Builders of small industrial robots need a servomotor for one arm axis. It drives the axis gear directly through a splined shaft, reports its position, and holds the arm when power fails. We sell it to the builders, and as a spare through service dealers. A dealer's fitter must be able to swap it without setting the feedback, and to renew a worn spline without opening the motor. It is a middle-priced product: cost matters, but a failed axis costs more.

We machine, press, wind and assemble. Outside suppliers offer castings, forgings, extrusions, mouldings, sintered parts, sheet metal, gear cutting, heat treatment, coating and circuit boards.

| Item | Target or limit |
|---|---|
| Volume | 5,000 a year |
| Output | 300 W; 0.95 N m rated, 2.9 N m peak, up to 4,000 rpm |
| Supply | 200 V three-phase drive; 24 V and 5 V available |
| Torque ripple without current | at most 2% of rated |
| Load on spline | 98 N across, 49 N toward the motor |
| Holding without power | at least 1.5 N m in the worst case; play at most 1° |
| Feedback | 2,000 lines a turn, index, three commutation signals |
| Mounting | four M5 on a 90 mm circle, 70 h7 register 3 mm high, 76 mm square face |
| Splined end | tip 90 mm from the mounting face; at most 18 mm over the teeth, at least 12 mm of full teeth; M5 thread in the end; gear hub is broached to suit |
| Collar turning with the shaft | rims 69 × 9 and 61 × 6.5 mm, 15 mm through hole at radius 21.4 mm; any angle |
| Room behind the face | 230 mm long, 76 mm wide, 55 mm above the axis without cables |
| Mass | at most 3.5 kg |
| Surroundings | 0 to 40 °C, gear oil in front, IP54 elsewhere |

**Design reasoning**

**What the arm asks of the shaft**

The gear is the arm's, so the motor drives direct: 0.95 N m at 3,000 rpm is 298 W. The 98 N side load acts on the middle of the spline, 80 mm in front of the face. With bearings centred 15 and 153.5 mm behind the face, the front one carries 98 × 233.5 / 138.5 = 165 N and the rear one 67 N. That is light work for a 6203 and a 6201, rated at about 9.5 and 7 kN. The shaft sees most stress beside the front bearing: 98 N × 89 mm on the 16.2 mm circlip groove gives 21 MPa. Even if the groove's notch effect is fourfold, 84 MPa is far below the 250 or so that C45 bears in rotating bending. A 16 mm shaft end is enough.

The 49 N thrust needs one bearing that is held both ways. That is the front one, between shoulders and circlips. The rear one floats with 0.4 mm of room, and a wave washer preloads it.

**Filling a 76 mm square**

The mounting screws need their heads behind the flange, inside the corners. A round body of 76 mm would clear them, but the tie bolts would then have to sit inside the circle, which leaves about 61 mm for the stator. A square body with a channel along each corner puts four M4 bolts in the ears at 37.5 mm radius and leaves room for 66 mm. Torque goes with diameter squared, so the round body would give 15% less from the same length. I take the square. Each channel leaves 6.5 mm round the screw's axis, enough for an M5 head of 4.25 mm radius.

From front to rear come the bracket (34 mm), stator frame (54), rear housing (65), encoder base (8) and cap (45). With the gasket gap this makes 207 mm. The brake could sit in front of the rotor, but there a leaking seal would put gear oil on its lining. It goes behind the winding, with the encoder outside it.

**Torque and smooth running**

The rotor is 39 mm over its magnets' band and the stack is 45 mm long. Rated torque is then a pull of 0.95 / (2π × 0.0195² × 0.045) = 8.8 kPa on the rotor's skin, which is modest. I use twelve slots and eight poles with a coil on each tooth. A distributed winding runs smoothly too, but I would allow 20 mm for its crossing end turns at each end, where tooth coils stand out by 7.4. That alone takes the motor past 230 mm.

Each coil has 160 turns of 0.28 mm wire, four in parallel a phase. I estimate 0.5 N m per ampere, so 1.9 A rated and nearly 6 A peak. At 4,000 rpm the back voltage is 0.5 × 419 / √3 = 121 V between lines, which leaves at least 79 V of the drive's 200 for the drop in the winding.

The magnets' width of 12 mm and crown of R10 are matched to the slots. I expect the ripple to stay under 2% of rated; it has to be measured. The magnets are bonded between ribs of a sintered core and banded with glass tape, with 0.5 mm of air outside the band.

Ninety stamped sheets of 0.5 mm form the stack. The frame is shrunk on with 0.09 mm of interference. At 80 K of warming aluminium outgrows steel by 66 × 11e-6 × 80 = 0.06 mm, so 0.03 remains, and a tongue on the sheets runs in a keyway as well. Slot liners stand 2.5 mm out of the stack to keep the copper's creepage path to the iron long.

**A brake that can be relied on**

Four springs of 1 mm wire press a steel armature on a phenolic disc, and the disc on an end plate. Each gives 11.5 N/mm × 4.5 mm = 52 N, or 206 N together. Both faces rub between 35 and 46 mm diameter, so at a friction of 0.35 the brake holds 2 × 0.35 × 206 × 0.0203 = 2.9 N m. That equals the motor's peak with nothing to spare. At a friction of 0.21 it holds 1.75 N m, and this is the figure I promise. Stronger springs would raise it, but the 24 V coil has to lift them: 215 N at the end of the 0.2 mm stroke, against an estimated 240 N even at the widest gap, when hot and at low voltage.

The disc slides on a splined hub. Play adds up from the spline (0.37°), the armature's notches (0.22°) and the key (0.23°) to 0.8°.

**Spline and collar**

Teeth cut on the motor shaft would save a joint, but a worn spline would mean a new rotor. So the shaft ends plain, and a 42CrMo4 adapter slips over it with a 5 mm cross pin. At peak torque the pin carries 2.9 / 0.016 = 181 N on each shear face, 9 MPa. The adapter has 36 involute teeth, 15.84 mm over the tips and about 15 mm long at full height. They follow no standard, so the gear hub must be broached to them. The collar clamps on the round shaft at any angle. Its clamp screw's counterbore and its slit lie opposite the required 15 mm hole and balance it.

**Encoder and heat**

A glass disc with 2,000 lines turns between a fixed mask and a sensor board. Its gap is set to 0.35 mm with a film. When the housing is 70 K warm it outgrows the shaft by about 160 × 11e-6 × 70 = 0.12 mm, and 0.23 is left. The hub has no shoulder to stop on, so the film, two set screws and retaining compound decide its place.

**Making the pieces**

At 5,000 a year, die-casting dies should pay for the front bracket, rear housing, encoder base and cap, all in A380. Pockets are cored, outside faces get 0.9 to 1.5° of draft, and machining is left to seats, joint faces and holes. The frame has one section along its length, so it is extruded in 6063 with the bolt ports in it, then bored. Insulators, lead guard and gland block are moulded in PBT-GF30. Shaft, collar, adapter and brake body are turned. Bearings, seal, magnets, connectors, springs' steel and screws are bought.

**Wires past a turning shaft**

The six cores of the power cable all end in the rear housing: three phases, earth and two for the brake. They are laid while it is open. A guard on the brake's end plate keeps them off shaft and hub, and holds the phase plug and the brake's connector. The phase plug meets its socket on the connection board as the housing closes, and dowels lead the housing before it does. Earth goes to a bare, milled seat under its own screw. A packing squeezed by a pressure screw seals the power cable. A rubber bush in the cap's hood grips the encoder cable.

**Assembly and service**

The rotor is balanced at two aluminium rings and only then magnetised. It is pressed into the bearing that already sits in the front bracket, and the stator is lowered over it while a centre holds the tail. Brake hub, rear housing with the brake in it, rear bearing and tie bolts follow, then the encoder. Direct current in one phase holds the rotor while the disc is set to the commutation edge, so a fitter has nothing to adjust. Collar and adapter go on last. The pin drives out without opening the motor.

**Check against the brief**

- Output and ripple: to be tested, with the winding's temperature.
- Supply: back voltage fits, 121 of 200 V at top speed, but the winding's drop at peak current has to be worked out. The brake takes 24 V and the encoder 5 V.
- Spline load: met; 84 MPa in the shaft with its notch, against about 250, and 49 N on circlips that bear over 1 kN.
- Holding: met by calculation at 1.75 N m against 1.5, which leaves 14% for weak springs and wear, with friction and release to be tested. It has no margin at peak torque.
- Play: not shown yet. Nominal sizes give 0.8° of the 1° allowed; the tolerances of spline, notches and key must be set to fit in the other 0.2°.
- Feedback: lines and signals met; the signal when hot is to be tested.
- Mounting, collar and spline sizes: met as drawn, with 5.5 mm holes on the 90 mm circle, a 70 × 3 mm register, the collar's rims and hole as asked, the tip at 90 mm, 15.84 mm over the teeth (limit 18) and about 15 mm of full teeth (at least 12). The tooth form ties the customer to our adapter.
- Room: met in length, 207 mm of 230, and in height, 49.7 of 55 above the axis at the cable gland. The width is 76 of 76, so the drawings must keep casting tolerance and paint within it.
- Mass: about 3.3 kg by the pieces' volumes, 0.2 under the limit, against a first estimate of 2.9 kg; to be weighed.
- Swapping the motor and renewing the spline: met, as the disc is set at the works and the pin is reached from outside.
- 0 to 40 °C, oil and IP54: to be tested.
- Volume: met with these processes, at some 20 motors a working day. Price: not costed; quotes are needed before release, also to confirm that the dies pay.

design.py (build123d, millimetres) builds the pieces and their assembly, and ends with product, the parts list, where each made piece names the folder of its shop programs. Its other words: bodies: what moves as one, the first standing still; joins: how the copies of a body hold; joints: a tree, each at 0 in the pose drawn; after: joints that move first; flexible: thin and springy; stops: copies that meet at the end of a range; springs: their two ends; cables: drawn only; order: each copy with the way it comes from, and how far; show: about six seconds of the product at work; stands: false if it is held, hung or bolted down; mounted: what a wall, door or bench holds; part_of: the larger machine; in_place: wound, tied or threaded where it sits; carries: the load of its use; yearly: how many are made in a year; spec: the ratings, loads, sizes and flows of such a product; drives: what moves each axis; tools: tool points with their payload. Part 1 of 3:

FILE: design.py
"""200 V, 300 W brushless AC servomotor with holding brake, optical encoder, clamp collar and splined shaft end."""
import math

from build123d import *


# Pieces are built along their own z, which points to the rear; x and y are as seen from behind.
# Names that end in _AT are distances behind the flange face.

# Casting
DRAFT = 0.9  # outside faces
STOCK = 0.5  # on faces that are machined
CAST_R = 0.5  # in the corners of cored pockets

# Body section: a square with a channel along each corner
SQUARE = 76
HALF = SQUARE / 2
LAND = 25.3  # half the width of each side between the channels
BEVEL = 3.7  # in the floor of a channel
EDGE_R, REAR_BLEND = 1.5, 1.4  # along the body, and round its rear end

# Flange: frame size 76, bolt circle 90, pilot 70 h7
FLANGE_T = 6.5
FLANGE_CORNERS, FLANGE_BLEND = 100, 3
MOUNT_PCD, MOUNT_HOLE = 90, 5.5
PILOT_D, PILOT_H = 70, 3
CHAMFER = 0.4

# Lengths of the sections
BRACKET_L, FRAME_L, HOUSING_L, BASE_L, CAP_L = 34, 54, 65, 8, 45
GASKET_T, GASKET_GAP, GASKET_W, GASKET_HOLE = 1, 0.8, 3.2, 6  # squeezed by a fifth
FRAME_AT = BRACKET_L
HOUSING_AT = FRAME_AT + FRAME_L
BASE_AT = HOUSING_AT + HOUSING_L
CAP_AT = BASE_AT + BASE_L + GASKET_GAP

# Spigots, tie bolts and the room in both brackets
SPIGOT_D, SPIGOT_H, SPIGOT_PLAY = 69, 2.5, 0.04
RECESS_DEPTH = 2.8
ROOM_D, LOBE_D, LOBE_NECK = 67.8, 7.4, 5
TIE_R, TIE_ANGLE, TIE_HOLE, TIE_L = 37.5, 59, 4.4, 140
TIE_ANGLES = [TIE_ANGLE + 90 * k for k in range(4)]
SPARE_ANGLES = [90 - TIE_ANGLE + 90 * k for k in range(4)]
TIE_HEAD_D, TIE_HEAD_DEPTH = 7.3, 4.5
BOLT_SHANK, BOLT_THREAD_L, BOLT_HEAD, BOLT_KEY = 3.55, 14, (6.8, 4), (3, 2.2)  # M4, rolled; head and hexagon socket: across and high
TIE_BOSS_AT, TIE_THREAD, TIE_DRILLED = 17, 10, 12

# Two dowels ISO 2338 in each end of the frame clock the brackets, and lead the rear housing before its plug meets the socket
DOWEL_D, DOWEL_L, DOWEL_IN, DOWEL_ANGLES = 2.5, 14, 5, (21, 249)
DOWEL_PRESS, DOWEL_PILOT, DOWEL_DRILLED, DOWEL_HOLE, DOWEL_DEPTH = 0.02, 2.3, 6, 2.6, 10

# Front bracket inside: seal 16 x 30 x 7 with its lip toward the gear oil outside, bearing 6203, circlip DIN 472 40 x 1.75
FRONT_WALL = (2.5, 6)
FRONT_DISH = (39, 65.6)
FRONT_DRAFT = 2
SEAL_D, SEAL_W, SEAL_AT = 30, 7, -2.5
LIP_D, RELIEF_D, RELIEF_AT = 27, 34, 6
FRONT_BEARING, FRONT_RING_D, FRONT_BEARING_AT = (17, 40, 12), 24.4, 9
BORE_CLIP_T, BORE_GROOVE_D, BORE_GROOVE_W = 1.75, 42.5, 1.85
FRONT_BOSS_D, FRONT_BOSS_END = 49, 25
FRONT_SEAT_D = FRONT_BEARING[1] - 0.02  # N6

# Stator frame
FRAME_UNDER = 0.2  # it lies this much below the castings
FRAME_CHAMFER = 1.8
FLUTE_OUT, FLUTE_D = 35.2, 1  # the fine groove along each ledge
FRAME_CORED = 65

# Stator: 12 slots, 160 turns of 0.28 wire a tooth, four coils in parallel a phase; 0.5 N m/A, 120 V at 4000 rpm
STATOR_D, STATOR_BORE, BOND = 66, 40, 0.05
STATOR_SHRINK = 0.09  # the frame is shrunk on at 150 C; 0.03 of the grip is left when the motor is 80 K warm
TONGUE_ANGLE, TONGUE_W, TONGUE_R, KEYWAY_W, KEYWAY_R = 225, 3.8, 34, 4, 34.8  # each sheet's tongue runs in a keyway of the frame
SHEET, SHEETS = 0.5, 90
STACK_L = SHEET * SHEETS
STACK_AT = FRAME_AT + 3
SLOTS, TOOTH_W, SLOT_R, SLOT_MOUTH = 12, 5.5, (21.3, 29.6), 2.4
TOOTH_ANGLES = [(k + 0.5) * 360 / SLOTS for k in range(SLOTS)]
SLOT_ANGLES = [k * 360 / SLOTS for k in range(SLOTS)]
PEG_R, PEG_HOLE, PEG_D, PEG_L = 30.6, 2, 1.8, 2.5

# Insulation: the liners stand out of the stack and run through the end insulators, which gives 2.5 of creepage to the iron
LINER_T, CUFF, WEDGE_W = 0.25, 2.5, 4.4
LINER_L = STACK_L + 2 * CUFF
CROWN, CROWN_POCKET = 0.8, (5.5, 3, 2)  # the wire turns over a rounded crown on each tooth, clear of the liner's edge
INSULATOR_H, INSULATOR_D = 9.5, 64
INSULATOR_WALL, WALL_H = (29.9, 31.2), 6.5
HORN_R, HORN_H, HORN_LEAD = (20.05, 21.5), 7, 0.7  # the horns lead the rotor into the bore
COIL_R, COIL_BUILD = (22, 28.2), (2.5, 4.1)

# The coil ends are wrapped on pins in the insulator, and the connection board is soldered over these
LEAD_R, LEAD_PITCH, LEAD_HOLE, WIRE_D, WRAP_H = 29.9, 4.5, 1.3, 0.3, 1.8
LEAD_PIN_D, LEAD_PIN_L, LEAD_PIN_IN, LEAD_PIN_HOLE, PIN_POST = 1.04, 9, 3, 1, (2.9, 7.4)
REST_ANGLES, REST_R, REST_SIZE, REST_PEG_D, REST_PEG_L, REST_NOTCH = (0, 90, 150, 210, 270), 30.75, (2.1, 4.4), 1.8, 3.5, 2
BOARD_T = 1.6
RING_BOARD_D, RING_BOARD_BORE = 64, 31.4
RING_BOARD_AT = STACK_AT + STACK_L + INSULATOR_H

# Rotor: 8 loaf-shaped magnets between ribs; width and crown are matched to the slots, so that it cogs by under 2% of rated torque
POLES, MAGNET_D, MAGNET_W, MAGNET_CROWN, MAGNET_BEVEL = 8, 38.5, 12, 10, 0.4
CORE_AF, CORE_RIBS, CORE_BORE, PRESS = 32, 34.9, 18, 0.03  # across flats and ribs; a ground H7 on a ground s6
BAND_T = 0.25
BALANCE_T, BALANCE_D, BALANCE_EDGE = 3, 38, 0.3
SINTER_LEAD, SINTER_LAND, SIZING = 0.4, 0.2, 0.1  # pressed lead-ins end in a land; bores are pressed small and ground

# Rear housing inside: bearing 6201 and its wave washer
HOUSING_FLOOR, HOUSING_DRAFT, LOBE_DEPTH, TIE_SEAT_T, BRAKE_SEAT_DEPTH = 59, 1.25, 59.5, 3.5, 1.2
REAR_BEARING, REAR_RING_D, REAR_BEARING_AT = (12, 32, 10), 18.4, 148.5
REAR_LIP_D, REAR_FLOAT = 28, 0.4
REAR_BOSS_D, REAR_BOSS_H = 38, 6.3
WAVE_GAP, WAVE_DRAWN, WAVE_T, WAVE_D = 1, 1.3, 0.3, (26, 31.5)  # 2.2 high when free, 30 N in its gap; drawn lower
EARTH_ANGLE, EARTH_DEPTH, EARTH_THREAD, EARTH_DRILLED = SPARE_ANGLES[1], 18, 6.5, 8
EARTH_SEAT_W, EARTH_SEAT_L = 6.4, 8  # milled and kept free of paint; the serrated washer lies on it, under the terminal

# Spring-applied brake: springs of 205 N hold 2.9 N m at a friction of 0.35, and 1.8, nearly twice the rated torque, at 0.21;
# the 24 V coil pulls 240 N when hot, at low voltage and the widest gap
BRAKE_D, BRAKE_BORE, BRAKE_L = 60, 20, 20
BRAKE_AT = HOUSING_AT + HOUSING_FLOOR - BRAKE_L
BRAKE_GROOVE, BRAKE_GROOVE_DEPTH = (33, 45), 17
BRAKE_R, BRAKE_ANGLES, SPRING_ANGLES = 26.25, (30, 150, 270), (60, 120, 240, 300)
BRAKE_LEAD_HOLE, BRAKE_LEAD_Z, SLEEVING_BORE, SLEEVING_L = 4, 6, 3.2, 7.5
BRAKE_HEAD_D, BRAKE_HEAD_DEPTH = 6, 3.2
AIR_GAP, ARMATURE_T, ARMATURE_BORE, LINING_T, LINING_D = 0.2, 2.8, 22, 5, 46
LINING_RELIEF, LINING_LEAD = 0.4, 0.5  # only the rim outside the end plate's bore rubs
PLATE_T, PLATE_D, PLATE_BORE = 2.8, 62, 35
ARMATURE_AT = BRAKE_AT - AIR_GAP - ARMATURE_T
LINING_AT = ARMATURE_AT - LINING_T
PLATE_AT = LINING_AT - PLATE_T
SPACER_D, SPACER_BORE, SPACER_L, NOTCH_W = 5.5, 3.2, AIR_GAP + ARMATURE_T + LINING_T, 5.6
SPRING_D, SPRING_WIRE, SPRING_COILS, SPRING_FITTED, SPRING_FREE, SPRING_POCKET = 5.2, 1, 12, 18, 22.5, 5.5
HUB_BORE, HUB_L, HUB_CLEAR = 15, 12, 0.8
HUB_TEETH, HUB_ROOT_D, HUB_TIP_D, HUB_FLANK, HUB_TIP_PLAY = 16, 23.4, 26.6, 25, 0.4  # the disc slides on a straight-flanked spline
HUB_PLAY = 0.08  # along the pitch circle; with key and notches, the braked shaft has 0.8 degrees of play
HUB_AT = ARMATURE_AT - HUB_CLEAR - HUB_L
KEY_W, KEY_L, KEY_IN_SHAFT, KEY_IN_HUB = 5, 10, 3, 2.3  # DIN 6885 A 5 x 5 x 10
M3_HOLE, M3_SINK = 3.4, 6.8

# Lead guard on the brake's end plate: its tube shuts shaft and hub off from the wires, and its hooks hold both plugs
GUARD_T, GUARD_BORE, GUARD_TUBE_T, GUARD_DRAFT = 1.5, 28, 1.3, 0.6
GUARD_L = PLATE_AT - RING_BOARD_AT  # the tube ends in the connection board's bore
GUARD_PILOT, GUARD_ANGLES, GUARD_HOLE, GUARD_BOSS = (32.4, PLATE_BORE - 0.2, 1.5), (90, 210, 330), 3.2, (7, 2.2)
HOOK_T, HOOK_W, HOOK_CATCH, HOOK_NOSE, HOOK_WINDOW = 1.05, 5, 0.5, 1.8, (3, 5.6)
FENCE_T, FENCE_H, CLIP_PLAY = 1.2, 2.5, 0.2

# Encoder base and cap
CAP_HALF, CAP_CORNERS, CAP_WALL, CAP_DRAFT = 30.6, 73, 2, 1.5
HOOD_R, HOOD_UP, HOOD_Z, HOOD_BLEND = 9, 29, 15, 2
GATE_HALF = 11.2  # the notch that takes the cable bush
CAP_SCREW_R, CAP_BOSS_R, CAP_SEAT, CAP_WELL = 29.5, 4.9, 2.5, 6.4
BASE_FLOOR, BASE_RIM, BASE_BOSS_D, BASE_BOSS_H, BASE_RECESS, BASE_BORE = 4.5, 2.6, 42.4, 9, 6.5, 13
BASE_SCREW_R, LAND_D = 24.3, 5.4  # the cap's screws clamp on lands that set the gasket's squeeze

# Encoder, 2000 lines with index and commutation tracks
DISC_D, DISC_BORE, DISC_T, DISC_AT, TRACK_R = 40, 12, 1, 175, 16.5
DISC_HUB_AT, DISC_HUB_D, DISC_FLANGE_D, DISC_FLANGE_T, DISC_HUB_L, SET_SCREW_Z = 165, 16, 20, 2, 12, 4
SET_SCREW_ANGLES, SET_SCREW_L, DISC_HUB_FLOAT = (45, 135), 4, 1  # the hub has no shoulder to stop on: a gauge film on the mask sets it
MASK_W, MASK_T, MASK_GAP = 8, 0.5, 0.35  # the gap as gauged; 0.23 when the housing is 70 K warm
MASK_PLAY, MASK_RAIL, MASK_RELIEF = 0.02, 0.3, 2  # the mask lies between two rails and against a stop, cut with the dowels' holes
MASK_AT = DISC_AT - MASK_GAP - MASK_T
LAMP_BOSS_D, LAMP_POCKET, LAMP_SEAT, LAMP_WELL, LAMP_SLOT = 11.2, 5.9, 12.3, 4, 3
SENSOR_BOARD_AT = 178.3
POSTS = [(sx * 22, sy * 9) for sx, sy in ((1, 1), (-1, 1), (-1, -1), (1, -1))]
BOARD_DOWELS, BOARD_DOWEL_L, BOARD_DOWEL_HOLE = [(-10.4, -21.4), (10.4, -21.4)], 8, 2.55  # they bring the sensor over the mask
POST_D, POST_THREAD, POST_DRILLED, POST_HOLE = 6, 5.5, 7.5, 2.7
SENSOR_BOARD_HALF, SENSOR_BOARD_TOP, SENSOR_BOARD_NOTCH = 26, 21, 14.5
SENSOR_SIZE = (8.7, 3.9, 1.75)

# Keyed sockets: width, depth, height, height with the plug in, and place (x, y, turn) on their board
PHASE_SOCKET, PHASE_PLACE = (16.7, 7.2, 9.2, PLATE_AT - GUARD_T - RING_BOARD_AT - BOARD_T), (-20.4, 0, 90)  # 3 poles at 5.08
PHASE_BODY, PHASE_LUG, PHASE_LEAD = (15.2, 10.4), (1.2, 9.5), 0.8  # the plug's body, the lug at each end, and the lead-in of its nose
PHASE_FLOAT = 0.4  # in the guard, so that it finds the socket as the housing closes
BRAKE_SOCKET, BRAKE_PLACE = (7.4, 5.8, 13, 19), (22, -5)  # JST SM, 2 poles, wire to wire; it lies on the guard, apart from the 200 V board
SIGNAL_SOCKET, SIGNAL_PLACE = (22, 4.3, 4.2, 7.3), (0, 11, 0)  # JST GH, 15 poles
LAMP_SOCKET, LAMP_PLACE = (5.8, 4.3, 4.2, 7.3), (0, -19, 0)  # JST GH, 2 poles
PHASE_PITCH, BRAKE_PITCH, SIGNAL_PITCH, PHASE_HOLE = 5.08, 2.5, 1.25, 1.2
SOCKET_WALL, PLUG_GRIP = 0.7, 0.04

# Cable outlets
CABLE_D = 7
GLAND_X, GLAND_AT, GLAND_D, GLAND_PITCH = 3.8, 105, 12, 1.5  # M12 x 1.5
GLAND_AF, GLAND_HEX_H, GLAND_THREAD, GLAND_TRAVEL = 15, 4, 5, 0.7  # the pressure screw stands this far off its body
BLOCK_W, BLOCK_L, BLOCK_H = 19, 17.5, 5.2
BLOCK_POCKETS, BLOCK_POCKET_D, BLOCK_ROOF = (14.2, 12.8), 2.4, 1.6  # its corners are cored from below
NECK_HEAD_D, NECK_HEAD_H = 16, 1.8  # the gland's body, whose head clamps the block
ENTRY_D, ENTRY_PITCH, ENTRY_L, ENTRY_BORE, GLAND_TAPPED = 14, 1, 5, 7.4, 6.6  # M14 x 1 into the housing
PACKING_D, PACKING_L, PACKING_FREE, THRUST_T = GLAND_D - GLAND_PITCH, 5.5, 7, 0.5  # squeezed by a fifth, it closes to 6.2 on the jacket
NECK_TOP = BLOCK_H + NECK_HEAD_H
PACKING_Z = NECK_TOP + GLAND_TRAVEL - GLAND_THREAD - THRUST_T - PACKING_L
TAB_W, TAB_L, TAB_T, RIB_W, RIB_T = 9, 10.5, 1.1, 4.8, 0.4
BLOCK_PEG_Y, BLOCK_PEG_D, BLOCK_PEG_L, BLOCK_PEG_HOLE = 12, 2.3, 1.6, 2.5
NOSE_R, NOSE_Z, FOOT_HALF, FOOT_Z, FOOT_T, BUSH_PLUG = 8.4, 8, 13, 3, 1.3, 3
BUSH_EXIT_UP, BUSH_SLOPE = 32.2, 20
BUSH_BORE, BUSH_SQUEEZE = CABLE_D - 0.8, 0.2  # it grips the cable, the cap's wall and the hood
LABEL_W, LABEL_L, LABEL_T, LABEL_AT = 35, 16.5, 0.2, 137

# Collar; its angles are as seen from behind, from +x
COLLAR_AT = -4
COLLAR_STEPS = ((69, 9), (61, 6.5), (22.5, 3))  # diameter and length, from the flange outward
COLLAR_L = sum(length for _, length in COLLAR_STEPS)
SLIT_ANGLE, SLIT_W = 39, 1
BALANCE_ANGLE, BALANCE_R, BALANCE_HOLE = 191.5, 21.4, 15
CLAMP_R, CLAMP_Z, CLAMP_SEAT, CLAMP_HEAD, CLAMP_HOLE, CLAMP_THREAD, CLAMP_DRILLED = 22.5, 8, 5.5, 12.5, 6.6, 12.5, 16.5
CLAMP_L = 16  # M6; its counterbore and the slit balance the large hole

# Spline adapter; the collar is clamped against its sleeve. Its teeth follow no standard: the host's hub has to be broached to them
SLEEVE_D, SLEEVE_AT, SLEEVE_L, CONE_L, CONE_BLEND = 21.5, COLLAR_AT - COLLAR_L, 35.5, 4, 1.5
TIP_AT = -90
ADAPTER_L = SLEEVE_AT - TIP_AT
TEETH, MODULE, SHIFT, SPLINE_L = 36, 0.4, 0.8, 20
NECK_D, FADE_L = 14.6, 5  # the teeth fade into a neck that lies 0.6 under their tips
PRESSURE_ANGLE = 25  # a serration's flanks lean more
SPLINE_D = MODULE * (TEETH + 2 + 2 * SHIFT)
END_THREAD, END_DRILLED, END_SINK = 10, 13, 6.5  # M5
PIN_AT, PIN_ANGLE, PIN_D, PIN_L, PIN_SINK = -49, 132, 5, 20, 5.8
PIN_GRIP = 0.04  # the ridges of its three grooves stand 0.25 proud; drawn as a plain oversize
SOCKET_DEPTH = 33

# Shaft: each step's diameter and where it ends
SHAFT_D, SHAFT_START, END_FIT, SLIDE_FIT, BEARING_FIT = 16, -55, 0.01, 0.02, 0.01  # the end is 16 h6, the bearing seats m5
SEAL_LEAD, SEAL_LEAD_ANGLE = 1, 20  # DIN 3760; the seal runs on a hardened band of the 16 end, which the bearing clears
SHAFT_STEPS = (
    (SHAFT_D - END_FIT, SEAL_AT + SEAL_W + 1),
    (FRONT_BEARING[0] + BEARING_FIT, FRONT_BEARING_AT + FRONT_BEARING[2]),
    (21, STACK_AT - BALANCE_T),
    (CORE_BORE + PRESS, STACK_AT + STACK_L + BALANCE_T),
    (17, HUB_AT),
    (HUB_BORE - SLIDE_FIT, REAR_BEARING_AT),
    (REAR_BEARING[0] + BEARING_FIT, REAR_BEARING_AT + REAR_BEARING[2]),
    (11, DISC_HUB_AT - DISC_HUB_FLOAT),
    (8 - SLIDE_FIT, DISC_HUB_AT + DISC_HUB_L),
)
CLIP_T, CLIP_GROOVE_W = 1, 1.1  # DIN 471
SHAFT_GROOVES = ((16.2, FRONT_BEARING_AT - CLIP_GROOVE_W), (14.3, HUB_AT + HUB_L))  # diameter and start

UP = (Align.CENTER, Align.CENTER, Align.MIN)
DOWN = (Align.CENTER, Align.CENTER, Align.MAX)


def tan(angle):
    return math.tan(math.radians(angle))


def polar(radius, angle):
    return radius * math.cos(math.radians(angle)), radius * math.sin(math.radians(angle))


def half_section(*points):
    """A sketch of (radius, z) points, to revolve about z."""
    with BuildSketch(Plane.XZ) as sketch:
        Polygon(*points, align=None)
    return sketch.sketch


def ring_section(bore, outside, length, edge=0.0):
    a, b = bore / 2, outside / 2
    if not edge:
        return half_section((a, 0), (b, 0), (b, length), (a, length))
    return half_section((a + edge, 0), (b - edge, 0), (b, edge), (b, length - edge), (b - edge, length), (a + edge, length), (a, length - edge), (a, edge))


def drilled(d, depth, thread=0.0, thread_depth=0.0):
    """Half section of a blind hole down from z = 0, with its drill point and its thread."""
    mouth = [(thread / 2, 0), (thread / 2, -thread_depth), (d / 2, -thread_depth)] if thread else [(d / 2, 0)]
    return half_section((0, 0), *mouth, (d / 2, -depth), (0, -depth - d / 2 / tan(70)))


def dowel_seat():
    """Half section of a reamed blind hole; the dowel stops where the reamer did."""
    return drilled(DOWEL_PILOT, DOWEL_DRILLED, DOWEL_D - DOWEL_PRESS, DOWEL_IN)


def turned(section):
    with BuildPart() as part:
        revolve(section, axis=Axis.Z)
    return part.part


def tapered_block(z, place, size, height, draft=1.0):
    """A drafted rib or post that stands on the level z."""
    with BuildPart() as block:
        with BuildSketch(Plane.XY.offset(z)), Locations(place):
            Rectangle(*size)
        extrude(amount=height, taper=draft)
    return block.part


def sintered_bore(bore, length, stock):
    """Half section of a bore with a pressed lead-in at both ends."""
    r, land = bore / 2 - stock, bore / 2 - SIZING + SINTER_LAND
    mouth = [(land + SINTER_LEAD, 0), (land, SINTER_LEAD), (r, SINTER_LEAD)]
    return half_section((0, 0), *mouth, *[(x, length - z) for x, z in mouth[::-1]], (0, length))


def body_corners(under=0.0):
    """The corners of the body section, anticlockwise."""
    h, w = HALF - under, LAND - under
    quarter = [(h, w), (w + BEVEL, w), (w, w + BEVEL), (w, h)]
    turns = (lambda x, y: (x, y), lambda x, y: (-y, x), lambda x, y: (-x, -y), lambda x, y: (y, -x))
    return [turn(*corner) for turn in turns for corner in quarter]


def body_outline(z):
    with BuildSketch(Plane.XY.offset(z)) as sketch:
        Polygon(*body_corners(), align=None)
        fillet([v for v in sketch.vertices() if max(abs(v.X), abs(v.Y)) > HALF - 0.01], EDGE_R)
    return sketch.sketch


def lobes(z, angles):
    """Pockets that core out the ears beside the channels."""
    with BuildSketch(Plane.XY.offset(z)) as sketch:
        for angle in angles:
            with Locations(polar(TIE_R - LOBE_NECK / 2, angle)):
                SlotCenterToCenter(LOBE_NECK, LOBE_D, rotation=angle)
    return sketch.sketch


def lobe_core(z, depth, draft):
    """The pocket of the ear on +x, from z to its rounded floor."""
    with BuildPart() as core:
        extrude(lobes(z, [0]), amount=depth, taper=draft)
        fillet(core.faces().sort_by(Axis.Z, reverse=depth < 0)[-1].edges(), CAST_R)
    return core.part


DOWELS = [polar(TIE_R, angle) for angle in DOWEL_ANGLES]
RECESS_PROFILE = [(SPIGOT_D / 2 + 0.3, 0), (SPIGOT_D / 2, 0.3), (SPIGOT_D / 2, RECESS_DEPTH), (ROOM_D / 2 - 1, RECESS_DEPTH)]


def spigot_recess():
    return half_section((0, 0), *RECESS_PROFILE, (0, RECESS_DEPTH))


# ---------------------------------------------------------------- front bracket

def front_bracket_casting():
    front, back = -PILOT_H - STOCK, BRACKET_L + STOCK
    dish, wall = FRONT_WALL
    seal_end, lean = SEAL_AT + SEAL_W, tan(FRONT_DRAFT)
    with BuildPart() as casting:
        extrude(body_outline(-STOCK), amount=back + STOCK, taper=DRAFT)
        with BuildSketch(Plane.XY.offset(-STOCK)) as flange:
            Rectangle(SQUARE, SQUARE)
            Circle(FLANGE_CORNERS / 2, mode=Mode.INTERSECT)
            fillet(flange.vertices(), FLANGE_BLEND)
        extrude(amount=FLANGE_T + STOCK, taper=DRAFT)
        revolve(half_section((0, front), (PILOT_D / 2 + 0.4, front), (PILOT_D / 2 + 0.6, -STOCK), (0, -STOCK)), axis=Axis.Z)
        # dish between pilot and seal boss
        a, b = FRONT_DISH[0] / 2, FRONT_DISH[1] / 2
        revolve(half_section((a - 0.5, front), (b, front), (b - 0.5, dish - 1), (b - 1.5, dish), (a + 1, dish), (a, dish - 1)), axis=Axis.Z, mode=Mode.SUBTRACT)
        # room for the end turns, round the bearing boss
        for angles, floor in ((SPARE_ANGLES, wall - 0.5), (TIE_ANGLES, TIE_BOSS_AT)):
            with Locations(*[Rot(0, 0, angle) for angle in angles]):
                add(lobe_core(back, floor - back, FRONT_DRAFT), mode=Mode.SUBTRACT)
        with Locations(*[(*polar(TIE_R, angle), TIE_BOSS_AT) for angle in TIE_ANGLES]):
            Cone(1.15, 1.6, TIE_BOSS_AT - wall, align=DOWN, mode=Mode.SUBTRACT)
        room, boss, seat = ROOM_D / 2, FRONT_BOSS_D / 2, FRONT_BEARING[1] / 2
        revolve(half_section(
            (0, front), (SEAL_D / 2 - 0.3, front), (SEAL_D / 2 - 0.7, seal_end - STOCK), (LIP_D / 2 - 0.6, seal_end - STOCK),
            (LIP_D / 2 - 0.4, RELIEF_AT + STOCK), (RELIEF_D / 2 - 0.6, RELIEF_AT + STOCK), (RELIEF_D / 2 - 0.4, FRONT_BEARING_AT + STOCK),
            (seat - 0.8, FRONT_BEARING_AT + STOCK), (seat - 0.25, FRONT_BOSS_END), (boss - lean * (FRONT_BOSS_END - wall), FRONT_BOSS_END),
            (boss, wall + 1), (boss + 1, wall), (room - lean * (back - wall) - 1, wall), (room - lean * (back - wall - 1), wall + 1),
            (room, back), (0, back)), axis=Axis.Z, mode=Mode.SUBTRACT)
    return casting.part


PILOT_PROFILE = [(PILOT_D / 2 - CHAMFER, -PILOT_H), (PILOT_D / 2, -PILOT_H + CHAMFER), (PILOT_D / 2, 0)]
SEAL_PROFILE = [(SEAL_D / 2 + CHAMFER, -PILOT_H), (SEAL_D / 2, -PILOT_H + CHAMFER), (SEAL_D / 2, SEAL_AT + SEAL_W), (LIP_D / 2, SEAL_AT + SEAL_W)]
SEAT_PROFILE = [(LIP_D / 2, RELIEF_AT), (RELIEF_D / 2, RELIEF_AT), (RELIEF_D / 2, FRONT_BEARING_AT), (FRONT_SEAT_D / 2, FRONT_BEARING_AT),
                (FRONT_SEAT_D / 2, FRONT_BOSS_END - CHAMFER), (FRONT_SEAT_D / 2 + CHAMFER, FRONT_BOSS_END)]
BORE_GROOVE_AT = FRONT_BEARING_AT + FRONT_BEARING[2]


def make_front_bracket():
    far = FLANGE_CORNERS
    with BuildPart() as bracket:
        add(front_bracket_casting())
        revolve(half_section((0, -PILOT_H), *PILOT_PROFILE, (far, 0), (far, -10), (0, -10)), axis=Axis.Z, mode=Mode.SUBTRACT)
        revolve(half_section((0, -PILOT_H), *SEAL_PROFILE, *SEAT_PROFILE, (0, FRONT_BOSS_END)), axis=Axis.Z, mode=Mode.SUBTRACT)
        with Locations((0, 0, BORE_GROOVE_AT)):
            Cylinder(BORE_GROOVE_D / 2, BORE_GROOVE_W, align=UP, mode=Mode.SUBTRACT)
        split(bisect_by=Plane.XY.offset(BRACKET_L), keep=Keep.BOTTOM)
        with Locations(Location((0, 0, BRACKET_L), (180, 0, 0))):
            add(turned(spigot_recess()), mode=Mode.SUBTRACT)
        with PolarLocations(MOUNT_PCD / 2, 4, 45):
            Cylinder(MOUNT_HOLE / 2, FLANGE_T, align=UP, mode=Mode.SUBTRACT)
        with Locations(*[(*polar(TIE_R, angle), TIE_BOSS_AT) for angle in TIE_ANGLES]):
            add(turned(drilled(3.3, TIE_DRILLED, 4, TIE_THREAD)), mode=Mode.SUBTRACT)
        with Locations(*[(*spot, BRACKET_L) for spot in DOWELS]):
            add(turned(drilled(DOWEL_HOLE, DOWEL_DEPTH)), mode=Mode.SUBTRACT)
    return bracket.part


def bolt_profile(tip_d):
    head, high = BOLT_HEAD[0] / 2, BOLT_HEAD[1]
    thread = [(tip_d / 2, BOLT_THREAD_L - TIE_L), (BOLT_SHANK / 2, BOLT_THREAD_L - TIE_L)] * (tip_d > BOLT_SHANK)
    return [(0, -TIE_L), (BOLT_SHANK / 2 - 0.3, -TIE_L), (tip_d / 2, 0.5 - TIE_L), *thread, (BOLT_SHANK / 2, -0.2), (BOLT_SHANK / 2 + 0.2, 0),
            (head - 0.2, 0), (head, 0.2), (head, high - CHAMFER), (head - CHAMFER, high), (0, high)]


def make_tie_bolt():
    with BuildPart() as bolt:
        revolve(half_section(*bolt_profile(4)), axis=Axis.Z)
        with BuildSketch(Plane.XY.offset(BOLT_HEAD[1])):
            RegularPolygon(BOLT_KEY[0] / 2, 6, major_radius=False)
        extrude(amount=-BOLT_KEY[1], mode=Mode.SUBTRACT)
    return bolt.part


# ---------------------------------------------------------------- stator

def radial_tongue(width, radius):
    """The stack's tongue, or its keyway."""
    with BuildSketch() as sketch:
        with PolarLocations(radius, 1, TONGUE_ANGLE):
            RectangleRounded(4, width, 0.4, align=(Align.MAX, Align.CENTER))
    return sketch.sketch


def frame_section():
    """The extruded section, with a port in each ear."""
    with BuildSketch() as sketch:
        Polygon(*body_corners(FRAME_UNDER), align=None)
        chamfer([v for v in sketch.vertices() if max(abs(v.X), abs(v.Y)) > HALF - FRAME_UNDER - 0.01], FRAME_CHAMFER)
        ledge = LAND - FRAME_UNDER
        with GridLocations(2 * FLUTE_OUT, 2 * ledge, 2, 2):
            Circle(FLUTE_D / 2, mode=Mode.SUBTRACT)
        with GridLocations(2 * ledge, 2 * FLUTE_OUT, 2, 2):
            Circle(FLUTE_D / 2, mode=Mode.SUBTRACT)
        Circle(FRAME_CORED / 2, mode=Mode.SUBTRACT)
        add(radial_tongue(KEYWAY_W, KEYWAY_R), mode=Mode.SUBTRACT)
        with Locations(*[polar(TIE_R, angle) for angle in TIE_ANGLES + SPARE_ANGLES]):
            Circle(TIE_HOLE / 2, mode=Mode.SUBTRACT)
    return sketch.sketch


def make_stator_frame():
    spigot, shoulder = (SPIGOT_D - SPIGOT_PLAY) / 2, STACK_AT - FRAME_AT
    front, back, bore = -SPIGOT_H, FRAME_L + SPIGOT_H, STATOR_D / 2
    with BuildPart() as frame:
        extrude(Pos(0, 0, front) * frame_section(), amount=back - front, dir=(0, 0, 1))
        for end, face, inward in ((front, 0, 1), (back, FRAME_L, -1)):
            revolve(half_section((spigot - 0.3, end), (spigot, end + 0.3 * inward), (spigot, face), (SQUARE, face), (SQUARE, end)), axis=Axis.Z, mode=Mode.SUBTRACT)
        revolve(half_section((0, shoulder), (bore, shoulder), (bore, back - CHAMFER), (bore + CHAMFER, back), (0, back)), axis=Axis.Z, mode=Mode.SUBTRACT)
        with Locations(*[Location((*spot, z), (turn, 0, 0)) for spot in DOWELS for z, turn in ((0, 180), (FRAME_L, 0))]):
            add(turned(dowel_seat()), mode=Mode.SUBTRACT)
    return frame.part


def slot_room(inset=0.0):
    """The winding room of the slot that lies on +x."""
    pitch, side = 180 / SLOTS, TOOTH_W / 2 + inset
    with BuildSketch() as sketch:
        apex = side / math.sin(math.radians(pitch))
        Polygon((apex, 0), (apex + 40, -40 * tan(pitch)), (apex + 40, 40 * tan(pitch)), align=None)
        Circle(SLOT_R[1] - inset, mode=Mode.INTERSECT)
        Circle(SLOT_R[0] + inset, mode=Mode.SUBTRACT)
        fillet(sketch.vertices(), 0.6 - inset)
    return sketch.sketch


def slot_outline():
    with BuildSketch() as sketch:
        add(slot_room())
        with Locations((STATOR_BORE / 2, 0)):
            Rectangle(4, SLOT_MOUTH)
    return sketch.sketch


def lamination_outline():
    with BuildSketch() as sketch:
        Circle((STATOR_D + STATOR_SHRINK) / 2)
        add(radial_tongue(TONGUE_W, TONGUE_R))
    return sketch.sketch


def make_lamination():
    with BuildPart() as lamination:
        with BuildSketch():
            add(lamination_outline())
            with PolarLocations(0, SLOTS):
                add(slot_outline(), mode=Mode.SUBTRACT)
            Circle(STATOR_BORE / 2, mode=Mode.SUBTRACT)
            with PolarLocations(PEG_R, 4, 45):
                Circle(PEG_HOLE / 2, mode=Mode.SUBTRACT)
        extrude(amount=SHEET)
    return lamination.part


def make_slot_liner():
    with BuildPart() as liner:
        with BuildSketch():
            add(slot_room(0.02))
            add(slot_room(LINER_T), mode=Mode.SUBTRACT)
            with Locations((SLOT_R[0], 0)):
                Rectangle(2, SLOT_MOUTH, mode=Mode.SUBTRACT)
        extrude(amount=LINER_L)
    return liner.part


def make_slot_wedge():
    """It shuts the slot's mouth, behind the liner's lips."""
    with BuildPart() as wedge:
        with BuildSketch():
            Circle(SLOT_R[0] + 2 * LINER_T)
            Circle(SLOT_R[0] + LINER_T, mode=Mode.SUBTRACT)
            Rectangle(STATOR_D, WEDGE_W, align=(Align.MIN, Align.CENTER), mode=Mode.INTERSECT)
        extrude(amount=LINER_L)
    return wedge.part


def lead_spots():
    """The pins for the start and finish of each coil."""
    reach, spread = math.hypot(LEAD_R, LEAD_PITCH / 2), math.degrees(math.atan2(LEAD_PITCH / 2, LEAD_R))
    return [(polar(reach, angle - spread), polar(reach, angle + spread)) for angle in TOOTH_ANGLES]


LEAD_SPOTS = [spot for pair in lead_spots() for spot in pair]


def make_insulator():
    (inner, outer), (bore, horn), rim = INSULATOR_WALL, HORN_R, INSULATOR_D / 2
    with BuildPart() as crown:
        with BuildSketch(Plane.YZ.offset(horn - 0.5)), Locations((0, CUFF + CROWN)):
            RectangleRounded(TOOTH_W, 2, CROWN - 0.05, align=(Align.CENTER, Align.MAX))
        extrude(amount=LEAD_R - horn - 0.4)
    with BuildPart() as insulator:
        # plate, with the horns and the wall that keep the end turns in place
        revolve(half_section((bore, 0), (rim, 0), (rim - 0.05, CUFF), (outer, CUFF), (outer - 0.1, WALL_H), (inner + 0.1, WALL_H), (inner, CUFF), (horn, CUFF),
                             (horn - 0.05, HORN_H), (bore + HORN_LEAD, HORN_H), (bore + 0.05, HORN_H - 3 * HORN_LEAD), (bore, CUFF)), axis=Axis.Z)
        with BuildSketch(), PolarLocations(0, SLOTS):
            add(slot_outline())
        extrude(amount=CUFF, mode=Mode.SUBTRACT)
        with PolarLocations(0, SLOTS):
            add(tapered_block(CUFF, (STATOR_BORE / 2, 0), (4, SLOT_MOUTH), HORN_H, -1), mode=Mode.SUBTRACT)
        # on each tooth a crown, cored from below, and a post for two pins
        with PolarLocations(0, SLOTS, TOOTH_ANGLES[0]):
            add(crown.part)
            add(tapered_block(CUFF, (LEAD_R, 0), PIN_POST, WALL_H - CUFF))
            add(tapered_block(0, (sum(COIL_R) / 2, 0), CROWN_POCKET[:2], CROWN_POCKET[2]), mode=Mode.SUBTRACT)
        with Locations(*[(*spot, WALL_H) for spot in LEAD_SPOTS]):
            Cylinder(LEAD_PIN_HOLE / 2, LEAD_PIN_IN, align=DOWN, mode=Mode.SUBTRACT)
        # rests and pegs for the connection board
        with Locations(*[Rot(0, 0, angle) for angle in REST_ANGLES]):
            add(tapered_block(CUFF, (REST_R, 0), REST_SIZE, INSULATOR_H - CUFF, 0.6))
            with Locations((REST_R, 0, INSULATOR_H)):
                Cone(REST_PEG_D / 2, REST_PEG_D / 2 - 0.2, REST_PEG_L, align=UP)
        with BuildSketch():
            with PolarLocations(PEG_R, 4, 45):
                Circle(PEG_D / 2)
        extrude(amount=-PEG_L, taper=2)
    return insulator.part


def make_coil():
    """Wound round the tooth on +x; each end is wrapped on a pin."""
    wide, long = TOOTH_W + 2 * LINER_T, LINER_L + 2 * CROWN
    with BuildPart() as coil:
        for radius, build in zip(COIL_R, COIL_BUILD):
            with BuildSketch(Plane.YZ.offset(radius)):
                RectangleRounded(wide + 2 * build, long + 2 * build, build + CROWN)
        loft(ruled=True)
        with BuildSketch(Plane.YZ):
            RectangleRounded(wide, long, CROWN)
        extrude(amount=STATOR_D / 2, mode=Mode.SUBTRACT)
        with Locations((LEAD_R, 0, STACK_L / 2 + WALL_H)), GridLocations(0, LEAD_PITCH, 1, 2):
            Box(LEAD_R - COIL_R[1] + 0.5, WIRE_D, WIRE_D, align=(Align.MAX, Align.CENTER, Align.MIN))
            Cylinder(LEAD_PIN_D / 2 + WIRE_D, WRAP_H, align=UP)
            Cylinder(LEAD_PIN_D / 2, WRAP_H, align=UP, mode=Mode.SUBTRACT)
    return coil.part


def ring_board_outline():
    with BuildSketch() as sketch:
        Circle(RING_BOARD_D / 2)
        Circle(RING_BOARD_BORE / 2, mode=Mode.SUBTRACT)
        for angle in REST_ANGLES:
            with Locations(polar(REST_R + REST_NOTCH / 2, angle)):
                SlotCenterToCenter(REST_NOTCH, REST_NOTCH, rotation=angle, mode=Mode.SUBTRACT)
    return sketch.sketch


def make_connection_board():
    with BuildPart() as board:
        with BuildSketch():
            add(ring_board_outline())
            with Locations(*LEAD_SPOTS):
                Circle(LEAD_HOLE / 2, mode=Mode.SUBTRACT)
            with Locations(PHASE_PLACE[:2]), GridLocations(0, PHASE_PITCH, 1, 3):
                Circle(PHASE_HOLE / 2, mode=Mode.SUBTRACT)
        extrude(amount=BOARD_T)
    return board.part


# ---------------------------------------------------------------- shaft and rotor

def shaft_profile(stock=None):
    """(radius, z) from the front end to the rear; each step has a lead-in on the side from which its part comes. stock: more radius, by step."""
    points, start = [], SHAFT_START
    widest = max(range(len(SHAFT_STEPS)), key=lambda k: SHAFT_STEPS[k][0])
    for k, (d, end) in enumerate(SHAFT_STEPS):
        more = (stock or {}).get(k, 0)
        r, lead = d / 2 + more, more + (0.2 if k in (1, 3, 6) else CHAMFER if k else SEAL_LEAD)
        points += [(r - lead, start), (r, start + lead / tan(45 if k else SEAL_LEAD_ANGLE))] if k <= widest else [(r, start)]
        points += [(r, end - lead), (r - lead, end)] if k >= widest else [(r, end)]
        start = end
    return points


def make_shaft():
    with BuildPart() as shaft:
        revolve(half_section((0, SHAFT_START), *shaft_profile(), (0, SHAFT_STEPS[-1][1])), axis=Axis.Z)
        for d, start in SHAFT_GROOVES:
            with Locations((0, 0, start)):
                add(turned(ring_section(d, d + 4, CLIP_GROOVE_W)), mode=Mode.SUBTRACT)
        with BuildSketch(Plane.YZ.offset(HUB_BORE / 2 - KEY_IN_SHAFT)):
            with Locations((0, HUB_AT + HUB_L / 2)):
                SlotOverall(KEY_L, KEY_W, rotation=90)
        extrude(amount=KEY_W, mode=Mode.SUBTRACT)
        with Locations((0, 0, PIN_AT)):
            Cylinder(PIN_D / 2, SLEEVE_D, rotation=(0, 90, 0), mode=Mode.SUBTRACT)
    return shaft.part


def core_outline():
    """A flat for each magnet, between two ribs that meet its bevels."""
    flat = MAGNET_W / 2 - MAGNET_BEVEL + BOND / 2
    with BuildSketch() as sketch:
        RegularPolygon(CORE_RIBS / 2, POLES, major_radius=False)
        with PolarLocations(CORE_AF / 2, POLES):
            Polygon((0, flat), (0, -flat), (1, -flat - 1), (4, 0), (1, flat + 1), align=None, mode=Mode.SUBTRACT)
    return sketch.sketch


def core_blank(stock):
    with BuildPart() as core:
        extrude(core_outline(), amount=STACK_L)
        revolve(sintered_bore(CORE_BORE, STACK_L, stock), axis=Axis.Z, mode=Mode.SUBTRACT)
    return core.part


def make_rotor_core():
    return core_blank(0)


def make_balance_ring():
    return turned(ring_section(CORE_BORE, BALANCE_D, BALANCE_T, BALANCE_EDGE))


def make_magnet():
    """The magnet on +x."""
    with BuildPart() as magnet:
        with BuildSketch() as loaf:
            with Locations((MAGNET_D / 2 - MAGNET_CROWN, 0)):
                Circle(MAGNET_CROWN)
            with Locations((CORE_AF / 2 + BOND, 0)):
                Rectangle(MAGNET_CROWN, MAGNET_W, align=(Align.MIN, Align.CENTER), mode=Mode.INTERSECT)
            chamfer(loaf.vertices().group_by(Axis.X)[0], MAGNET_BEVEL)
        extrude(amount=STACK_L)
    return magnet.part


def make_magnet_band():
    """Drawn taut from crown to crown."""
    with BuildPart() as band:
        with BuildSketch():
            for radius, mode in ((MAGNET_CROWN + BAND_T, Mode.ADD), (MAGNET_CROWN, Mode.SUBTRACT)):
                with BuildSketch(mode=Mode.PRIVATE) as crowns:
                    RegularPolygon(MAGNET_D / 2 - MAGNET_CROWN + radius / math.cos(math.pi / POLES), POLES)
                    fillet(crowns.vertices(), radius)
                add(crowns.sketch, mode=mode)
        extrude(amount=STACK_L)
    return band.part


def collar_profile():
    """(radius, z) from the face at the flange outward, with broken edges."""
    points, z = [(COLLAR_STEPS[0][0] / 2 - CHAMFER, 0), (COLLAR_STEPS[0][0] / 2, CHAMFER)], 0
    for k, (d, length) in enumerate(COLLAR_STEPS):
        points += [(d / 2, z)] * (k > 0) + [(d / 2, z + length - CHAMFER), (d / 2 - CHAMFER, z + length)]
        z += length
    return points


def make_collar():
    """Its z points away from the motor, and the slit lies on +x."""
    bore = SHAFT_D / 2
    with BuildPart() as collar:
        revolve(half_section((bore, 0.2), (bore + 0.2, 0), *collar_profile(), (bore + 0.2, COLLAR_L), (bore, COLLAR_L - 0.2)), axis=Axis.Z)
        with Locations(polar(BALANCE_R, SLIT_ANGLE - BALANCE_ANGLE)):
            Cylinder(BALANCE_HOLE / 2, COLLAR_L, align=UP, mode=Mode.SUBTRACT)
        with Locations(Location((CLAMP_R, 0, CLAMP_Z), (-90, 0, 0))):
            add(turned(drilled(5, CLAMP_DRILLED, 6, CLAMP_THREAD)), mode=Mode.SUBTRACT)
            Cylinder(CLAMP_HOLE / 2, CLAMP_SEAT, align=UP, mode=Mode.SUBTRACT)
        with Locations(Location((CLAMP_R, CLAMP_SEAT, CLAMP_Z), (-90, 0, 0))):
            Cylinder(CLAMP_HEAD / 2, HALF, align=UP, mode=Mode.SUBTRACT)
        Box(HALF, SLIT_W, COLLAR_L, align=(Align.MIN, Align.CENTER, Align.MIN), mode=Mode.SUBTRACT)
    return collar.part


NECK_END = ADAPTER_L - SPLINE_L
ADAPTER_PROFILE = [(SLEEVE_D / 2 - CHAMFER, 0), (SLEEVE_D / 2, CHAMFER), (SLEEVE_D / 2, SLEEVE_L), (NECK_D / 2, SLEEVE_L + CONE_L), (NECK_D / 2, NECK_END),
                   (SPLINE_D / 2, NECK_END + FADE_L), (SPLINE_D / 2, ADAPTER_L - 0.3), (SPLINE_D / 2 - 0.3, ADAPTER_L)]


def tooth_gap():
    """The gap between two involute teeth, on +x."""
    pitch, angle = MODULE * TEETH / 2, math.radians(PRESSURE_ANGLE)
    involute = lambda a: math.tan(a) - a
    half = lambda r: math.degrees((math.pi / 2 - 2 * SHIFT * math.tan(angle)) / TEETH - involute(angle) + involute(math.acos(pitch * math.cos(angle) / r)))
    radii = [pitch + (SHIFT + k) * MODULE for k in (-1.25, 0, 1.1)]
    with BuildSketch() as sketch:
        with BuildLine():
            left = ThreePointArc(*[polar(r, half(r)) for r in radii])
            right = ThreePointArc(*[polar(r, -half(r)) for r in radii])
            Line(left @ 0, right @ 0)
            Line(left @ 1, right @ 1)
        make_face()
    return sketch.sketch


def make_spline_adapter():
    """Its z points away from the motor, and the cross hole lies along x."""
    bore, pin = SHAFT_D / 2, SLEEVE_AT - PIN_AT
    with BuildPart() as gap:
        extrude(tooth_gap(), amount=SPLINE_L, dir=(0, 0, 1))
    with BuildPart() as adapter:
        revolve(half_section((0, SOCKET_DEPTH), (bore, SOCKET_DEPTH), (bore, CHAMFER), (bore + CHAMFER, 0), *ADAPTER_PROFILE,
                             (END_SINK / 2, ADAPTER_L), (0, ADAPTER_L - END_SINK / 2)), axis=Axis.Z)
        fillet(adapter.edges().filter_by(GeomType.CIRCLE).filter_by_position(Axis.Z, SLEEVE_L + CONE_L - 0.1, SLEEVE_L + CONE_L + 0.1), CONE_BLEND)
        with Locations((0, 0, ADAPTER_L)):
            add(turned(drilled(4.2, END_DRILLED, 5, END_THREAD)), mode=Mode.SUBTRACT)
        with Locations((0, 0, NECK_END)):
            with PolarLocations(0, TEETH, 180 / TEETH):
                add(gap.part, mode=Mode.SUBTRACT)
        with Locations(Location((SLEEVE_D / 2, 0, pin), (0, 90, 0))):
            CounterSinkHole(PIN_D / 2, PIN_SINK / 2, SLEEVE_D, 90)
    return adapter.part


# ---------------------------------------------------------------- rear housing

CAP_SCREWS = [polar(CAP_SCREW_R, 45 + 90 * k) for k in range(4)]
BASE_SCREWS = [(BASE_SCREW_R, 0), (-BASE_SCREW_R, 0)]
BRAKE_SCREWS = [polar(BRAKE_R, angle) for angle in BRAKE_ANGLES]
GUARD_SCREWS = [polar(BRAKE_R, angle) for angle in GUARD_ANGLES]
GLAND_Z = GLAND_AT - HOUSING_AT


def housing_top(station):
    """Height of the rear housing's drafted top above the axis."""
    return HALF - tan(DRAFT) * (station - HOUSING_AT + STOCK)

def rear_housing_casting():
    back, boss, seat = HOUSING_L + STOCK, REAR_BOSS_D / 2, REAR_BEARING[1] / 2
    boss_end, ledge, lip_end = HOUSING_L + REAR_BOSS_H + STOCK, HOUSING_FLOOR - BRAKE_SEAT_DEPTH, REAR_SEAT_Z + STOCK
    room, brake = ROOM_D / 2, BRAKE_D / 2
    with BuildPart() as casting:
        extrude(body_outline(-STOCK), amount=back + STOCK, taper=DRAFT)
        fillet(casting.faces().sort_by(Axis.Z)[-1].edges(), REAR_BLEND)
        revolve(half_section((0, back), (boss + 0.6, back), (boss + 0.4, boss_end), (0, boss_end)), axis=Axis.Z)
        for angles, depth in ((TIE_ANGLES, HOUSING_L - TIE_HEAD_DEPTH - TIE_SEAT_T), (set(SPARE_ANGLES) - {EARTH_ANGLE}, LOBE_DEPTH), ([EARTH_ANGLE], EARTH_DEPTH - STOCK)):
            with Locations(*[Rot(0, 0, angle) for angle in angles]):
                add(lobe_core(-STOCK, depth + STOCK, HOUSING_DRAFT), mode=Mode.SUBTRACT)
        revolve(half_section(
            (0, -STOCK), (room, -STOCK), (room - tan(HOUSING_DRAFT) * ledge, ledge - 0.6), (room - tan(HOUSING_DRAFT) * ledge - 0.6, ledge),
            (brake - 0.3, ledge), (brake - 0.6, HOUSING_FLOOR - STOCK), (REAR_LIP_D / 2 - 0.6, HOUSING_FLOOR - STOCK), (REAR_LIP_D / 2 - 0.4, lip_end),
            (seat - 0.75, lip_end), (seat - 0.25, boss_end), (0, boss_end)), axis=Axis.Z, mode=Mode.SUBTRACT)
        # wells for the heads of the tie bolts
        with Locations(*[(*polar(TIE_R, angle), back) for angle in TIE_ANGLES]):
            Cone(TIE_HEAD_D / 2, TIE_HEAD_D / 2 + 0.3, TIE_HEAD_DEPTH + STOCK, align=DOWN, mode=Mode.SUBTRACT)
        # the ear behind the earth screw is cored from the rear
        with Locations((*polar(TIE_R, EARTH_ANGLE), back)):
            Cone(2.5, TIE_HEAD_D / 2, back - EARTH_DEPTH - EARTH_DRILLED - 2, align=DOWN, mode=Mode.SUBTRACT)
    return casting.part


REAR_SEAT_Z, REAR_BOSS_END = REAR_BEARING_AT - REAR_FLOAT - HOUSING_AT, HOUSING_L + REAR_BOSS_H
BRAKE_SEAT_PROFILE = [((BRAKE_D + SPIGOT_PLAY) / 2 + 0.3, HOUSING_FLOOR - BRAKE_SEAT_DEPTH), ((BRAKE_D + SPIGOT_PLAY) / 2, HOUSING_FLOOR - BRAKE_SEAT_DEPTH + 0.3),
                      ((BRAKE_D + SPIGOT_PLAY) / 2, HOUSING_FLOOR)]
REAR_SEAT_PROFILE = [(REAR_BEARING[1] / 2 + 0.3, REAR_BOSS_END), ((REAR_BEARING[1] + BEARING_FIT) / 2, REAR_BOSS_END - 0.3),
                     ((REAR_BEARING[1] + BEARING_FIT) / 2, REAR_SEAT_Z), (REAR_LIP_D / 2, REAR_SEAT_Z), (REAR_LIP_D / 2, HOUSING_FLOOR)]
REAR_BOSS_PROFILE = [(REAR_BOSS_D / 2 - CHAMFER, REAR_BOSS_END), ((REAR_BOSS_D - SPIGOT_PLAY) / 2, REAR_BOSS_END - CHAMFER), ((REAR_BOSS_D - SPIGOT_PLAY) / 2, HOUSING_L)]


def make_rear_housing():
    far, wall = FLANGE_CORNERS, HOUSING_L - HOUSING_FLOOR
    with BuildPart() as housing:
        add(rear_housing_casting())
        split(bisect_by=Plane.XY, keep=Keep.TOP)
        revolve(spigot_recess(), axis=Axis.Z, mode=Mode.SUBTRACT)
        # brake seat, bearing bore, encoder pilot and rear face
        revolve(half_section((0, BRAKE_SEAT_PROFILE[0][1]), *BRAKE_SEAT_PROFILE, *REAR_SEAT_PROFILE[::-1], *REAR_BOSS_PROFILE,
                             (far, HOUSING_L), (far, REAR_BOSS_END + 1), (0, REAR_BOSS_END + 1)), axis=Axis.Z, mode=Mode.SUBTRACT)
        with Locations(*[(*polar(TIE_R, angle), HOUSING_L - TIE_HEAD_DEPTH) for angle in TIE_ANGLES]):
            Cylinder(TIE_HOLE / 2, TIE_SEAT_T + CAST_R, align=DOWN, mode=Mode.SUBTRACT)
        with Locations(*[(*spot, HOUSING_L) for spot in BRAKE_SCREWS]):
            CounterBoreHole(M3_HOLE / 2, BRAKE_HEAD_D / 2, BRAKE_HEAD_DEPTH, wall)
        with Locations(*[(*spot, HOUSING_L) for spot in CAP_SCREWS + BASE_SCREWS]):
            Cylinder(1.5, wall, align=DOWN, mode=Mode.SUBTRACT)
        with Locations(*[Location((*spot, 0), (180, 0, 0)) for spot in DOWELS]):
            add(turned(drilled(DOWEL_HOLE, DOWEL_DEPTH)), mode=Mode.SUBTRACT)
        with BuildSketch(Plane.XY.offset(EARTH_DEPTH)), Locations(polar(TIE_R - EARTH_SEAT_L / 2, EARTH_ANGLE)):
            SlotCenterToCenter(EARTH_SEAT_L, EARTH_SEAT_W, rotation=EARTH_ANGLE)
        extrude(amount=-STOCK - CAST_R, mode=Mode.SUBTRACT)
        with Locations(Location((*polar(TIE_R, EARTH_ANGLE), EARTH_DEPTH), (180, 0, 0))):
            add(turned(drilled(2.5, EARTH_DRILLED, 3, EARTH_THREAD)), mode=Mode.SUBTRACT)
        with Locations(Location((GLAND_X, HALF, GLAND_Z), (-90, 0, 0))):
            Cylinder(ENTRY_D / 2, 8, align=DOWN, mode=Mode.SUBTRACT)
        with Locations(Location((GLAND_X, HALF, GLAND_Z - BLOCK_PEG_Y), (-90, 0, 0))):
            add(turned(drilled(BLOCK_PEG_HOLE, BLOCK_PEG_L + 0.5)), mode=Mode.SUBTRACT)
    return housing.part


BLOCK_UNDERSIDE = Plane((0, GLAND_Z + STOCK, 0), z_dir=(0, -tan(DRAFT), 1))  # it follows the housing's draft


def make_gland_block():
    """Its z is up from the top of the body, and its y points to the front."""
    with BuildPart() as block:
        with BuildSketch(Plane.XY.offset(-1)):
            RectangleRounded(BLOCK_W, BLOCK_L, 0.6)
            with Locations((0, BLOCK_L / 2)):
                Rectangle(RIB_W, 2 * RIB_T)
        extrude(amount=BLOCK_H + 1, taper=1)
        with BuildSketch(Plane.XY.offset(-1)):
            with Locations((0, (BLOCK_L + TAB_L - 1) / 2)):
                Rectangle(TAB_W, TAB_L + 1)
        extrude(amount=TAB_T + 1, taper=1)
        split(bisect_by=BLOCK_UNDERSIDE, keep=Keep.TOP)
        with Locations((0, BLOCK_PEG_Y, 0)):
            Cylinder(BLOCK_PEG_D / 2, BLOCK_PEG_L, align=DOWN)
        with BuildSketch(Plane.XY.offset(-1)):
            Circle(ENTRY_D / 2 + 0.2)
        extrude(amount=BLOCK_H + 1, taper=0.7, mode=Mode.SUBTRACT)
        with BuildSketch(Plane.XY.offset(-1)), GridLocations(*BLOCK_POCKETS, 2, 2):
            Circle(BLOCK_POCKET_D / 2)
        extrude(amount=BLOCK_H + 1 - BLOCK_ROOF, taper=1, mode=Mode.SUBTRACT)
    return block.part


GLAND_BODY_PROFILE = [(ENTRY_D / 2 - 0.7, -ENTRY_L), (ENTRY_D / 2, 0.7 - ENTRY_L), (ENTRY_D / 2, BLOCK_H), (NECK_HEAD_D / 2, BLOCK_H), (NECK_HEAD_D / 2, NECK_TOP)]


def make_gland_body():
    """The stuffing box: the pressure screw squeezes the packing against its floor. Its z is up from the top of the body."""
    thread, box, bore, tapped_to = GLAND_D / 2, PACKING_D / 2, ENTRY_BORE / 2, NECK_TOP - GLAND_TAPPED
    with BuildPart() as body:
        revolve(half_section(*GLAND_BODY_PROFILE, (thread, NECK_TOP), (thread, tapped_to), (box, tapped_to), (box, PACKING_Z), (bore, PACKING_Z), (bore, -ENTRY_L)), axis=Axis.Z)
        Box(GLAND_AF, 2 * NECK_HEAD_D, 2 * NECK_HEAD_D, mode=Mode.INTERSECT)
    return body.part


# ---------------------------------------------------------------- brake

def make_brake_body():
    with BuildPart() as body:
        revolve(ring_section(BRAKE_BORE, BRAKE_D, BRAKE_L, CHAMFER), axis=Axis.Z)
        revolve(ring_section(*BRAKE_GROOVE, BRAKE_GROOVE_DEPTH), axis=Axis.Z, mode=Mode.SUBTRACT)
        with Locations(*[polar(BRAKE_R, angle) for angle in SPRING_ANGLES]):
            Cylinder(SPRING_POCKET / 2, SPRING_FITTED - AIR_GAP, align=UP, mode=Mode.SUBTRACT)
        # M3 right through, for the end plate's screws and the housing's
        with Locations(*BRAKE_SCREWS):
            Cylinder(1.5, BRAKE_L, align=UP, mode=Mode.SUBTRACT)
        with Locations((BRAKE_GROOVE[1] / 2 - 1, 0, BRAKE_LEAD_Z)):
            Cylinder(BRAKE_LEAD_HOLE / 2, 10, rotation=(0, 90, 0), align=UP, mode=Mode.SUBTRACT)
    return body.part


def make_brake_coil():
    return turned(ring_section(BRAKE_GROOVE[0] + 0.2, BRAKE_GROOVE[1] - 0.2, BRAKE_GROOVE_DEPTH - 1))


def armature_outline():
    with BuildSketch() as sketch:
        Circle(BRAKE_D / 2)
        for angle in BRAKE_ANGLES:
            with Locations(polar(BRAKE_R + NOTCH_W / 2, angle)):
                SlotCenterToCenter(NOTCH_W, NOTCH_W, rotation=angle, mode=Mode.SUBTRACT)
        Circle(ARMATURE_BORE / 2, mode=Mode.SUBTRACT)
    return sketch.sketch


def make_armature():
    with BuildPart() as armature:
        extrude(armature_outline(), amount=ARMATURE_T)
    return armature.part


def make_end_plate():
    """Its z points away from the friction face."""
    with BuildPart() as plate:
        revolve(ring_section(PLATE_BORE, PLATE_D, PLATE_T), axis=Axis.Z)
        with Locations(*[(*spot, PLATE_T) for spot in BRAKE_SCREWS]):
            CounterSinkHole(M3_HOLE / 2, M3_SINK / 2, counter_sink_angle=90)
        with Locations(*GUARD_SCREWS):
            Cylinder(1.5, PLATE_T, align=UP, mode=Mode.SUBTRACT)
    return plate.part


def hub_outline(play=0.0, tip_play=0.0):
    """The hub's spline, or with play the disc's."""
    root, tip = (HUB_ROOT_D + tip_play) / 2, (HUB_TIP_D + tip_play) / 2
    pitch = (HUB_ROOT_D + HUB_TIP_D) / 4
    half = lambda r: math.pi * pitch / HUB_TEETH / 2 + play / 2 - (r - pitch) * tan(HUB_FLANK)
    with BuildSketch() as sketch:
        Circle(root)
        with PolarLocations(0, HUB_TEETH):
            Polygon(*[(r, side * half(r)) for r, side in ((root - 0.5, -1), (tip + 0.5, -1), (tip + 0.5, 1), (root - 0.5, 1))], align=None)
        Circle(tip, mode=Mode.INTERSECT)
    return sketch.sketch


LINING_BORE = HUB_ROOT_D + HUB_TIP_PLAY


def lining_blank(stock):
    """As pressed, with stock on both faces and in the bore."""
    bore, relief = LINING_BORE / 2 - stock, PLATE_BORE / 2
    with BuildPart() as disc:
        with BuildSketch(Plane.XY.offset(-stock)):
            Circle(LINING_D / 2)
        extrude(amount=LINING_T + 2 * stock, taper=1)
        revolve(half_section((0, -LINING_LEAD), (LINING_BORE / 2 + 2 * LINING_LEAD, -LINING_LEAD), (bore, LINING_LEAD + stock), (bore + stock / 4, LINING_T - LINING_RELIEF),
                             (relief - LINING_RELIEF, LINING_T - LINING_RELIEF), (relief + LINING_RELIEF, LINING_T + LINING_RELIEF), (0, LINING_T + LINING_RELIEF)),
                axis=Axis.Z, mode=Mode.SUBTRACT)
    return disc.part


def make_friction_disc():
    with BuildPart() as disc:
        add(lining_blank(0))
        extrude(hub_outline(HUB_PLAY, HUB_TIP_PLAY), amount=LINING_T, mode=Mode.SUBTRACT)
    return disc.part


def hub_opening(stock=0.0):
    with BuildSketch() as sketch:
        Circle(HUB_BORE / 2 - stock)
        Rectangle(HUB_BORE / 2 + KEY_IN_HUB, KEY_W + 0.03, align=(Align.MIN, Align.CENTER))
    return sketch.sketch
